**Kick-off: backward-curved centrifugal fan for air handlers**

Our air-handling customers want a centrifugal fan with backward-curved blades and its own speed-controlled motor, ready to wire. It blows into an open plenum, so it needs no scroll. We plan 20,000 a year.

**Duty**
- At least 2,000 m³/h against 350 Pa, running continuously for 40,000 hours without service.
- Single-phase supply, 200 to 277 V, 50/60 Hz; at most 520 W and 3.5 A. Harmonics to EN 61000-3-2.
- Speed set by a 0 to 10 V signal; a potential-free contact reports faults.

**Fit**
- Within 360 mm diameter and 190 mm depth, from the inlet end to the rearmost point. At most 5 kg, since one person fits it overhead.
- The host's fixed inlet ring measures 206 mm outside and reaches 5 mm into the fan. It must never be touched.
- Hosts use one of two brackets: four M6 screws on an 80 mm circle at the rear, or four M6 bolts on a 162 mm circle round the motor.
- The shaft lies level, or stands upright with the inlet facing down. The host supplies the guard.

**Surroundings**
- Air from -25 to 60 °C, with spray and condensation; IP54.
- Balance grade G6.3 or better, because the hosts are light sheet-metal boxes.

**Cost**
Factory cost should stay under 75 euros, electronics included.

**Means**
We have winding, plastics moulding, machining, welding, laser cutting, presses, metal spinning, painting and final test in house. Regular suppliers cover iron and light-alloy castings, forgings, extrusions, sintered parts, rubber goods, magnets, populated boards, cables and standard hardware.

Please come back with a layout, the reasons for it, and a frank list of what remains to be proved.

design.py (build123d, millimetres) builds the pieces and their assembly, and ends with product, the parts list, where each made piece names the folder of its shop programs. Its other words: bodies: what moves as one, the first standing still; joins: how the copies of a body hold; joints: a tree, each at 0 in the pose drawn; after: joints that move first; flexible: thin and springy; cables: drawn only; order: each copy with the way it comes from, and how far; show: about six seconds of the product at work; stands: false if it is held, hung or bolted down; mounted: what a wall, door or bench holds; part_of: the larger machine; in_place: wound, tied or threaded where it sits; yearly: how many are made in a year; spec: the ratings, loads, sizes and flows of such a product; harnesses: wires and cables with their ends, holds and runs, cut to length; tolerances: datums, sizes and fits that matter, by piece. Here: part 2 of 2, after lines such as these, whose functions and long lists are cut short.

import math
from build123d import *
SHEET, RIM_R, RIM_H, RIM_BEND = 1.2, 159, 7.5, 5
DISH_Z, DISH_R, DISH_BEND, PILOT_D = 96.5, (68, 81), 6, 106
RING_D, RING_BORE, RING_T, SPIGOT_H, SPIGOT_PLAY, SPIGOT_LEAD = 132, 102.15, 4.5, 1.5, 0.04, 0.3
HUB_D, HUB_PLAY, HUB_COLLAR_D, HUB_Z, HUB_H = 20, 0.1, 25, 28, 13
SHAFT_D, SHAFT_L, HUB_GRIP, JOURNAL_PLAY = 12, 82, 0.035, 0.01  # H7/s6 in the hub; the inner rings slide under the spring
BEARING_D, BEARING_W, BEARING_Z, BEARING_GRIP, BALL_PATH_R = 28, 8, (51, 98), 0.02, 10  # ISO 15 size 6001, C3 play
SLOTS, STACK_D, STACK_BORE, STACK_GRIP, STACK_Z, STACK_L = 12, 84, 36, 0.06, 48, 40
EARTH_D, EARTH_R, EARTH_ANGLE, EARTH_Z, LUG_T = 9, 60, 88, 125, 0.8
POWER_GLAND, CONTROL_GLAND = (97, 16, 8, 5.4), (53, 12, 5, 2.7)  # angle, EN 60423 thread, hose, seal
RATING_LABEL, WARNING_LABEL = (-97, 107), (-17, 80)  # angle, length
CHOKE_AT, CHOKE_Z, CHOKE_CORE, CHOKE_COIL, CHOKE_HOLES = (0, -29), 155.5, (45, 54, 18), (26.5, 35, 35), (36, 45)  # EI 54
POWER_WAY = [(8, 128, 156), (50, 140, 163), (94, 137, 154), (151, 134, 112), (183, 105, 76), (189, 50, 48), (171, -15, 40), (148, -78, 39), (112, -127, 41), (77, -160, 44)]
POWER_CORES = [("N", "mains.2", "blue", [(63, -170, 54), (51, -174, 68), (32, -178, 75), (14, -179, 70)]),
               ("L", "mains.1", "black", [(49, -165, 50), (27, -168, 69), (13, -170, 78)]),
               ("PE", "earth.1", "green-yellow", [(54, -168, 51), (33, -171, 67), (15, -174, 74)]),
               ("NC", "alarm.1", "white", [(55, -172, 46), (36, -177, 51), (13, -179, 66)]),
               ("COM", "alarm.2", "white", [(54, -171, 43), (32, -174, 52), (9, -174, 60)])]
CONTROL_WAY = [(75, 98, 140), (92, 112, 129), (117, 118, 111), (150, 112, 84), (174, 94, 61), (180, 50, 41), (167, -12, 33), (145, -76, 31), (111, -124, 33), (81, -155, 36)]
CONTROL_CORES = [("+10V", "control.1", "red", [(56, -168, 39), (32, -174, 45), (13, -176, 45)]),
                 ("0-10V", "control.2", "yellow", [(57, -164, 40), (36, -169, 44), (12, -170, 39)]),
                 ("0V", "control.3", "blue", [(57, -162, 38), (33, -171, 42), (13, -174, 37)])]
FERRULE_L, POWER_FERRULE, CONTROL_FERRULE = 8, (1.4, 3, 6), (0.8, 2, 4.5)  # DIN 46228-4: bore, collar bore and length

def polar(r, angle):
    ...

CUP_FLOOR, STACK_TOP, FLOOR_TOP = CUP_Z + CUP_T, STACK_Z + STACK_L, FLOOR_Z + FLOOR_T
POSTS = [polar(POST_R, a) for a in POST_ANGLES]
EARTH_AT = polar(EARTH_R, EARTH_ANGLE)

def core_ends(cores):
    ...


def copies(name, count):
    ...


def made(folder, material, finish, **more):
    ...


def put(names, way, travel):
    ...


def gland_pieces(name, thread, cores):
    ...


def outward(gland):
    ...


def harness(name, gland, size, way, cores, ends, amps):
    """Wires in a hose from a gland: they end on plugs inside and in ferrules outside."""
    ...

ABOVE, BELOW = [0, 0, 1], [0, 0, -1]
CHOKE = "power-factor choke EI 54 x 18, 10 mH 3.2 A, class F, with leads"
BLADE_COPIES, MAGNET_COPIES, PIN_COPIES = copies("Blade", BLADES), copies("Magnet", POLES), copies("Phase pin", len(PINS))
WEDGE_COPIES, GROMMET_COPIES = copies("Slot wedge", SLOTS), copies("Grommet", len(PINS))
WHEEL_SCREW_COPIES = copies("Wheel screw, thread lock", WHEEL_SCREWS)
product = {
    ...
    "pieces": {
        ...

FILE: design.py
        "Rotor flange": made("rotor_flange", "mild steel S235", "black paint"),
        "Hub": made("hub", "mild steel S235", "black paint"),
        "Shaft": made("shaft", "steel C45", "steel"),
        "Magnet": made("magnet", "ceramic ferrite magnet", "ceramic ferrite magnet"),
        "Preload spring": made("preload_spring", "spring steel", "steel"),
        "Stator bushing": made("stator_bushing", "aluminium A380", "cast aluminium"),
        "Stack": made("stack", "electrical steel M400-50A", "steel"),
        "End cap": made("end_cap", "PA6 V0", "white plastic"),
        "Winding": made("winding", "copper winding", "copper"),
        "Slot wedge": made("slot_wedge", "polyester film", "white plastic"),
        "Phase pin": made("phase_pin", "brass C260", "tin"),  # the last two serve the protector
        "Dust cap": made("dust_cap", "silicone", "black rubber"),
        "Liner": made("liner", "polyester film", "white plastic"),
        "Thermal pad": made("thermal_pad", "silicone", "grey rubber"),
        "Rectifier pad": made("rectifier_pad", "silicone", "grey rubber"),
        "Board": made("board", "FR4", "green plastic"),
        "Gasket": made("gasket", "rubber EPDM", "black rubber"),
        "Housing": made("housing", "aluminium A380", "cast aluminium"),
        "Rating label": made("rating_label", "polyester film", "white plastic", flexible=True),
        "Warning label": made("warning_label", "polyester film", "white plastic", flexible=True),
        "Bearing outer ring": {"bought": "BEARING 6001"},  # shielded, C3 play; each bearing, choke, gland and ferrule is one bought part, drawn as two
        "Bearing inner ring": {"bought": "BEARING 6001"},
        "Circlip": {"bought": "retaining ring DIN 471 12 x 1", "material": "spring steel", "finish": "blackened steel", "flexible": True},
        "Balance clip": {"bought": "fan balancing clip", "material": "stainless spring steel 301", "finish": "steel", "flexible": True},
        "Grommet": {"bought": "silicone sleeve grommet 5 x 1.5", "material": "silicone", "finish": "grey rubber"},
        "Power module": {"bought": "three-phase power module STGIPS10K60T 600 V 10 A with thermistor", "finish": "black plastic", "grams": 13},
        "Rectifier": {"bought": "bridge rectifier GBU6K 800 V 6 A", "finish": "black plastic", "grams": 4},
        "Choke core": {"bought": CHOKE, "material": "electrical steel M400-50A", "finish": "blackened steel"},
        "Choke coil": {"bought": CHOKE, "finish": "yellow plastic", "grams": 75},
        "Thermal protector": {"bought": "thermal protector 130 C, normally closed, insulated", "finish": "white plastic", "grams": 2},
        **gland_pieces("Power", POWER_GLAND[1], POWER_CORES),
        **gland_pieces("Control", CONTROL_GLAND[1], CONTROL_CORES),
        "Vent": {"bought": "push-in membrane vent 6 mm IP67", "material": "TPE", "finish": "black plastic"},
        "Power ferrule": {"bought": "insulated ferrule 1 mm2 x 8", "material": "copper", "finish": "tin"},
        "Power ferrule collar": {"bought": "insulated ferrule 1 mm2 x 8", "material": "PP", "finish": "#a5202c plastic"},
        "Control ferrule": {"bought": "insulated ferrule 0.34 mm2 x 8", "material": "copper", "finish": "tin"},
        "Control ferrule collar": {"bought": "insulated ferrule 0.34 mm2 x 8", "material": "PP", "finish": "#35b5b0 plastic"},
        "Module screw, thread lock": {"bought": "ISO7045 M3x12"},
        "Module washer": {"bought": "DIN137 M3"},
        "Rectifier screw, thread lock": {"bought": "ISO7045 M3x10"},
        "Rectifier washer": {"bought": "DIN137 M3"},
        "Choke screw, thread lock": {"bought": "ISO7045 M3x25"},
        "Choke washer": {"bought": "DIN137 M3"},
        "Board screw, thread lock": {"bought": "ISO7045 M3x8"},
        "Earth screw": {"bought": "ISO7045 M4x8"},
        "Earth washer": {"bought": "DIN137 M4"},
        "Housing screw, thread lock": {"bought": "ISO7045 M4x35"},
        "Wheel screw, thread lock": {"bought": "ISO7045 M4x6"},
    },
    "bodies": {
        "stator": ["Stator bushing-1"],
        "rotor": ["Rotor cup-1", "Rotor flange-1", "Hub-1", "Shaft-1", *MAGNET_COPIES, "Preload spring-1", "Circlip-1", *copies("Bearing inner ring", 2),
                  "Back plate-1", *BLADE_COPIES, "Shroud-1", *WHEEL_SCREW_COPIES, *copies("Balance clip", 2)],
    },
    "joins": [
        *[[blade, plate, "weld"] for blade in BLADE_COPIES for plate in ("Back plate-1", "Shroud-1")],  # three 14 mm TIG stitches an edge, beads
        ["Balance clip-1", "Back plate-1", "clamp"], ["Balance clip-2", "Shroud-1", "clamp"],
        ["Rotor flange-1", "Rotor cup-1", "weld"], ["Hub-1", "Rotor cup-1", "weld"],  # laser seams; the flange's lies on top, clear of the wheel's seat
        ["Shaft-1", "Hub-1", "press"], ["Circlip-1", "Shaft-1", "snap"],
        *[[magnet, "Rotor cup-1", "glue"] for magnet in MAGNET_COPIES],  # a comb fixture holds pitch and height until it has cured
        *[[name, "Stator bushing-1", "press"] for name in ("Stack-1", *copies("Bearing outer ring", 2))],
        *[[name, "Stator bushing-1", "snap"] for name in ("Dust cap-1", *GROMMET_COPIES)],
        *[[cap, other, "glue"] for cap in copies("End cap", 2) for other in ("Stack-1", "Winding-1")],  # pushed on, wound over, then varnished
        *[[name, "Winding-1", "glue"] for name in (*WEDGE_COPIES, "Thermal protector-1")],  # set by the same varnish
        *[[pin, "End cap-1", "press"] for pin in PIN_COPIES],
        *[[pin, "Winding-1", "solder"] for pin in PIN_COPIES[:3]], *[[pin, "Thermal protector-1", "solder"] for pin in PIN_COPIES[3:]],
        # Soldered from above once all screws are tight, so that no lead is under strain
        *[[name, "Board-1", "solder"] for name in (*PIN_COPIES, "Power module-1", "Rectifier-1")],
        ["Vent-1", "Housing-1", "snap"],
        ["Liner-1", "Stator bushing-1", "glue"], ["Rating label-1", "Housing-1", "glue"], ["Warning label-1", "Housing-1", "glue"],  # self-adhesive
    ],
    "joints": [{"name": "wheel", "type": "hinge", "on": "stator", "moves": "rotor", "at": [0, 0, BEARING_Z[1]], "axis": [0, 0, 1]}],
    "order": [
        {"group": "wheel", "steps": [{"put": ["Back plate-1"]}, put(BLADE_COPIES, BELOW, 30), put(["Shroud-1"], BELOW, 40)]},
        {"group": "rotor", "steps": [
            {"put": ["Rotor cup-1"]}, put(["Rotor flange-1"], ABOVE, 20), put(["Hub-1"], ABOVE, 80), put(["Shaft-1"], ABOVE, 80),
            put(MAGNET_COPIES, ABOVE, 70), put(["Preload spring-1"], ABOVE, 80)]},
        {"group": "stator", "steps": [
            {"put": ["Stack-1"]}, put(["End cap-1"], ABOVE, 30), put(["End cap-2"], BELOW, 30), put(PIN_COPIES, ABOVE, 15),
            {"put": ["Winding-1"], "in_place": "wound"}, put(WEDGE_COPIES, BELOW, 60), put(["Thermal protector-1"], ABOVE, 35)]},
        {"group": "cover", "steps": [
            {"put": ["Housing-1"]}, put(["Power gland-1", "Power gland seal-1"], outward(POWER_GLAND), 15),
            put(["Control gland-1", "Control gland seal-1"], outward(CONTROL_GLAND), 15), put(["Vent-1"], ABOVE, 10),
            put(["Choke core-1", "Choke coil-1"], BELOW, 45),
            put(copies("Choke washer", 2), BELOW, 20), put(copies("Choke screw, thread lock", 2), BELOW, 40)]},
        {"put": ["Stator bushing-1"]},
        put(["Liner-1"], ABOVE, 30),
        put(["@stator"], BELOW, 85),
        put(GROMMET_COPIES, ABOVE, 40),
        put(["Bearing outer ring-1", "Bearing inner ring-1"], BELOW, 25),
        put(["Bearing outer ring-2", "Bearing inner ring-2"], ABOVE, 35),
        put(["@rotor"], BELOW, 80),
        put(["Circlip-1"], ABOVE, 30),
        put(["Dust cap-1"], ABOVE, 30),
        put(["Thermal pad-1", "Rectifier pad-1"], ABOVE, 30),
        put(["Power module-1", "Rectifier-1"], ABOVE, 30),  # a template on the board's posts sets their leads
        put([*copies("Module washer", 2), "Rectifier washer-1"], ABOVE, 30),
        put([*copies("Module screw, thread lock", 2), "Rectifier screw, thread lock-1"], ABOVE, 30),
        put(["Board-1"], ABOVE, 30),
        put(copies("Board screw, thread lock", len(POSTS)), ABOVE, 50),
        put(["Gasket-1"], ABOVE, 40),
        put(["Earth washer-1"], ABOVE, 20),
        put(["Earth screw-1"], ABOVE, 20),
        put(["@cover"], ABOVE, 45),
        put(copies("Housing screw, thread lock", 3), ABOVE, 55),
        put(["@wheel"], BELOW, 90),
        put(WHEEL_SCREW_COPIES, BELOW, 110),
        put(["Balance clip-1"], ABOVE, 10),
        put(["Balance clip-2"], BELOW, 10),
        *[put([f"{name} ferrule-{k + 1}", f"{name} ferrule collar-{k + 1}"], [-1, 0, 0], 15)
          for name, cores in (("Power", POWER_CORES), ("Control", CONTROL_CORES)) for k in range(len(cores))],
        put(["Rating label-1"], [*polar(1, RATING_LABEL[0]), 0], 30),
        put(["Warning label-1"], [*polar(1, WARNING_LABEL[0]), 0], 30),
    ],
    "harnesses": [
        harness("Power", POWER_GLAND, "AWG18", POWER_WAY, POWER_CORES, {
            "mains": ({"board": "Board-1", "ref": "J1"}, 100, [-8, 40, 157], [-2, 18, 156], [12, 18, 155]),
            "alarm": ({"board": "Board-1", "ref": "J2"}, 100, [0, 45, 150], [12, 26, 162], [17, 36, 160]),
            # Earths both castings, the stack and the choke; rotor and wheel have no lead of their own, and run behind the host's guard
            "earth": ({"on": "Stator bushing-1", "by": "ring M4", "at": [*EARTH_AT, EARTH_Z], "out": [*polar(1, 188), 0], "row": ABOVE},
                      115, [-20, 53, 149], [-44, 36, 146], [-40, 46, 130])},
            {"L": 3.15, "N": 3.15, "NC": 2, "COM": 2}),
        harness("Control", CONTROL_GLAND, "AWG22", CONTROL_WAY, CONTROL_CORES,
                {"control": ({"board": "Board-1", "ref": "J3"}, 100, [46, 34, 154], [56, 14, 150], [50, 22, 141])}, {"+10V": 0.01, "0V": 0.01}),
        {"name": "Choke", "after": "Gasket-1",
         "ends": {"coil": {"on": "Choke coil-1", "by": "lead", "at": [0, CHOKE_AT[1] + CHOKE_COIL[1] / 2, CHOKE_Z + 2], "out": [0, 1, 0], "row": [1, 0, 0]},
                  "line": {"board": "Board-1", "ref": "J8"}},
         "runs": [["coil", 115, [0, 5, 150], [-16, 10, 143], [-32, 22, 146], "line"]],
         "wires": [[net, f"coil.{k}", f"line.{pin}", "AWG20 black", 3.15] for net, k, pin in (("LA", 1, 1), ("LB", 2, 3))]},
    ],
    "cables": [{"d": ferrule[0], "finish": "tin",
                "through": [["stator", list((end * Pos(0, 0, z)).position), [-1, 0, 0]] for z in (0, ferrule[2] + FERRULE_L)]}
               for cores, ferrule in ((POWER_CORES, POWER_FERRULE), (CONTROL_CORES, CONTROL_FERRULE)) for end in core_ends(cores)],
    "show": [{"move": {"wheel": 1440}, "seconds": 6, "steady": True}],
    "stands": False,
    "mounted": ["Housing-1"],  # shaft level or rotor down; the host brings inlet ring, guard and a bracket that clears the vent
    "part_of": "air handling unit",
    "tolerances": {
        "Stator bushing": {"features": [*[{"at": [(BEARING_D - BEARING_GRIP) / 2, 0, z + BEARING_W / 2], "size": "JS6"} for z in BEARING_Z],
                                        {"at": [0, (STACK_BORE + STACK_GRIP) / 2, STACK_TOP - 5], "size": "js6"}]},
        "Rotor flange": {"features": [{"at": [(PILOT_D - SPIGOT_PLAY) / 2, 0, -SHEET / 2], "size": "js7"}]},
        "Back plate": {"features": [{"at": [PILOT_D / 2, 0, DISH_Z + SHEET / 2], "size": "H7"}]},
        "Hub": {"features": [{"at": [SHAFT_D / 2, 0, HUB_H / 2], "size": "H7"}]},
        "Shaft": {"features": [{"at": [(SHAFT_D + HUB_GRIP) / 2, 0, HUB_H / 2], "size": "js5"},
                               {"at": [(SHAFT_D - JOURNAL_PLAY) / 2, 0, SHAFT_L / 2], "size": "h5"}]},
    },
    "spec": {
        "size": [None, None, 171], "grams": 4400, "volts": 230, "watts": 470, "rpm": 2435, "ip": 54, "celsius": [-25, 60],
        "mates": [["Housing-1", "PCD 80"], ["Housing-1", "M6"], ["Stator bushing-1", "PCD 162"]],
        "loads": [{"joint": "wheel", "newton_metres": 1.47}, {"on": "Back plate-1", "newtons": 30, "way": BELOW}],
    },
}
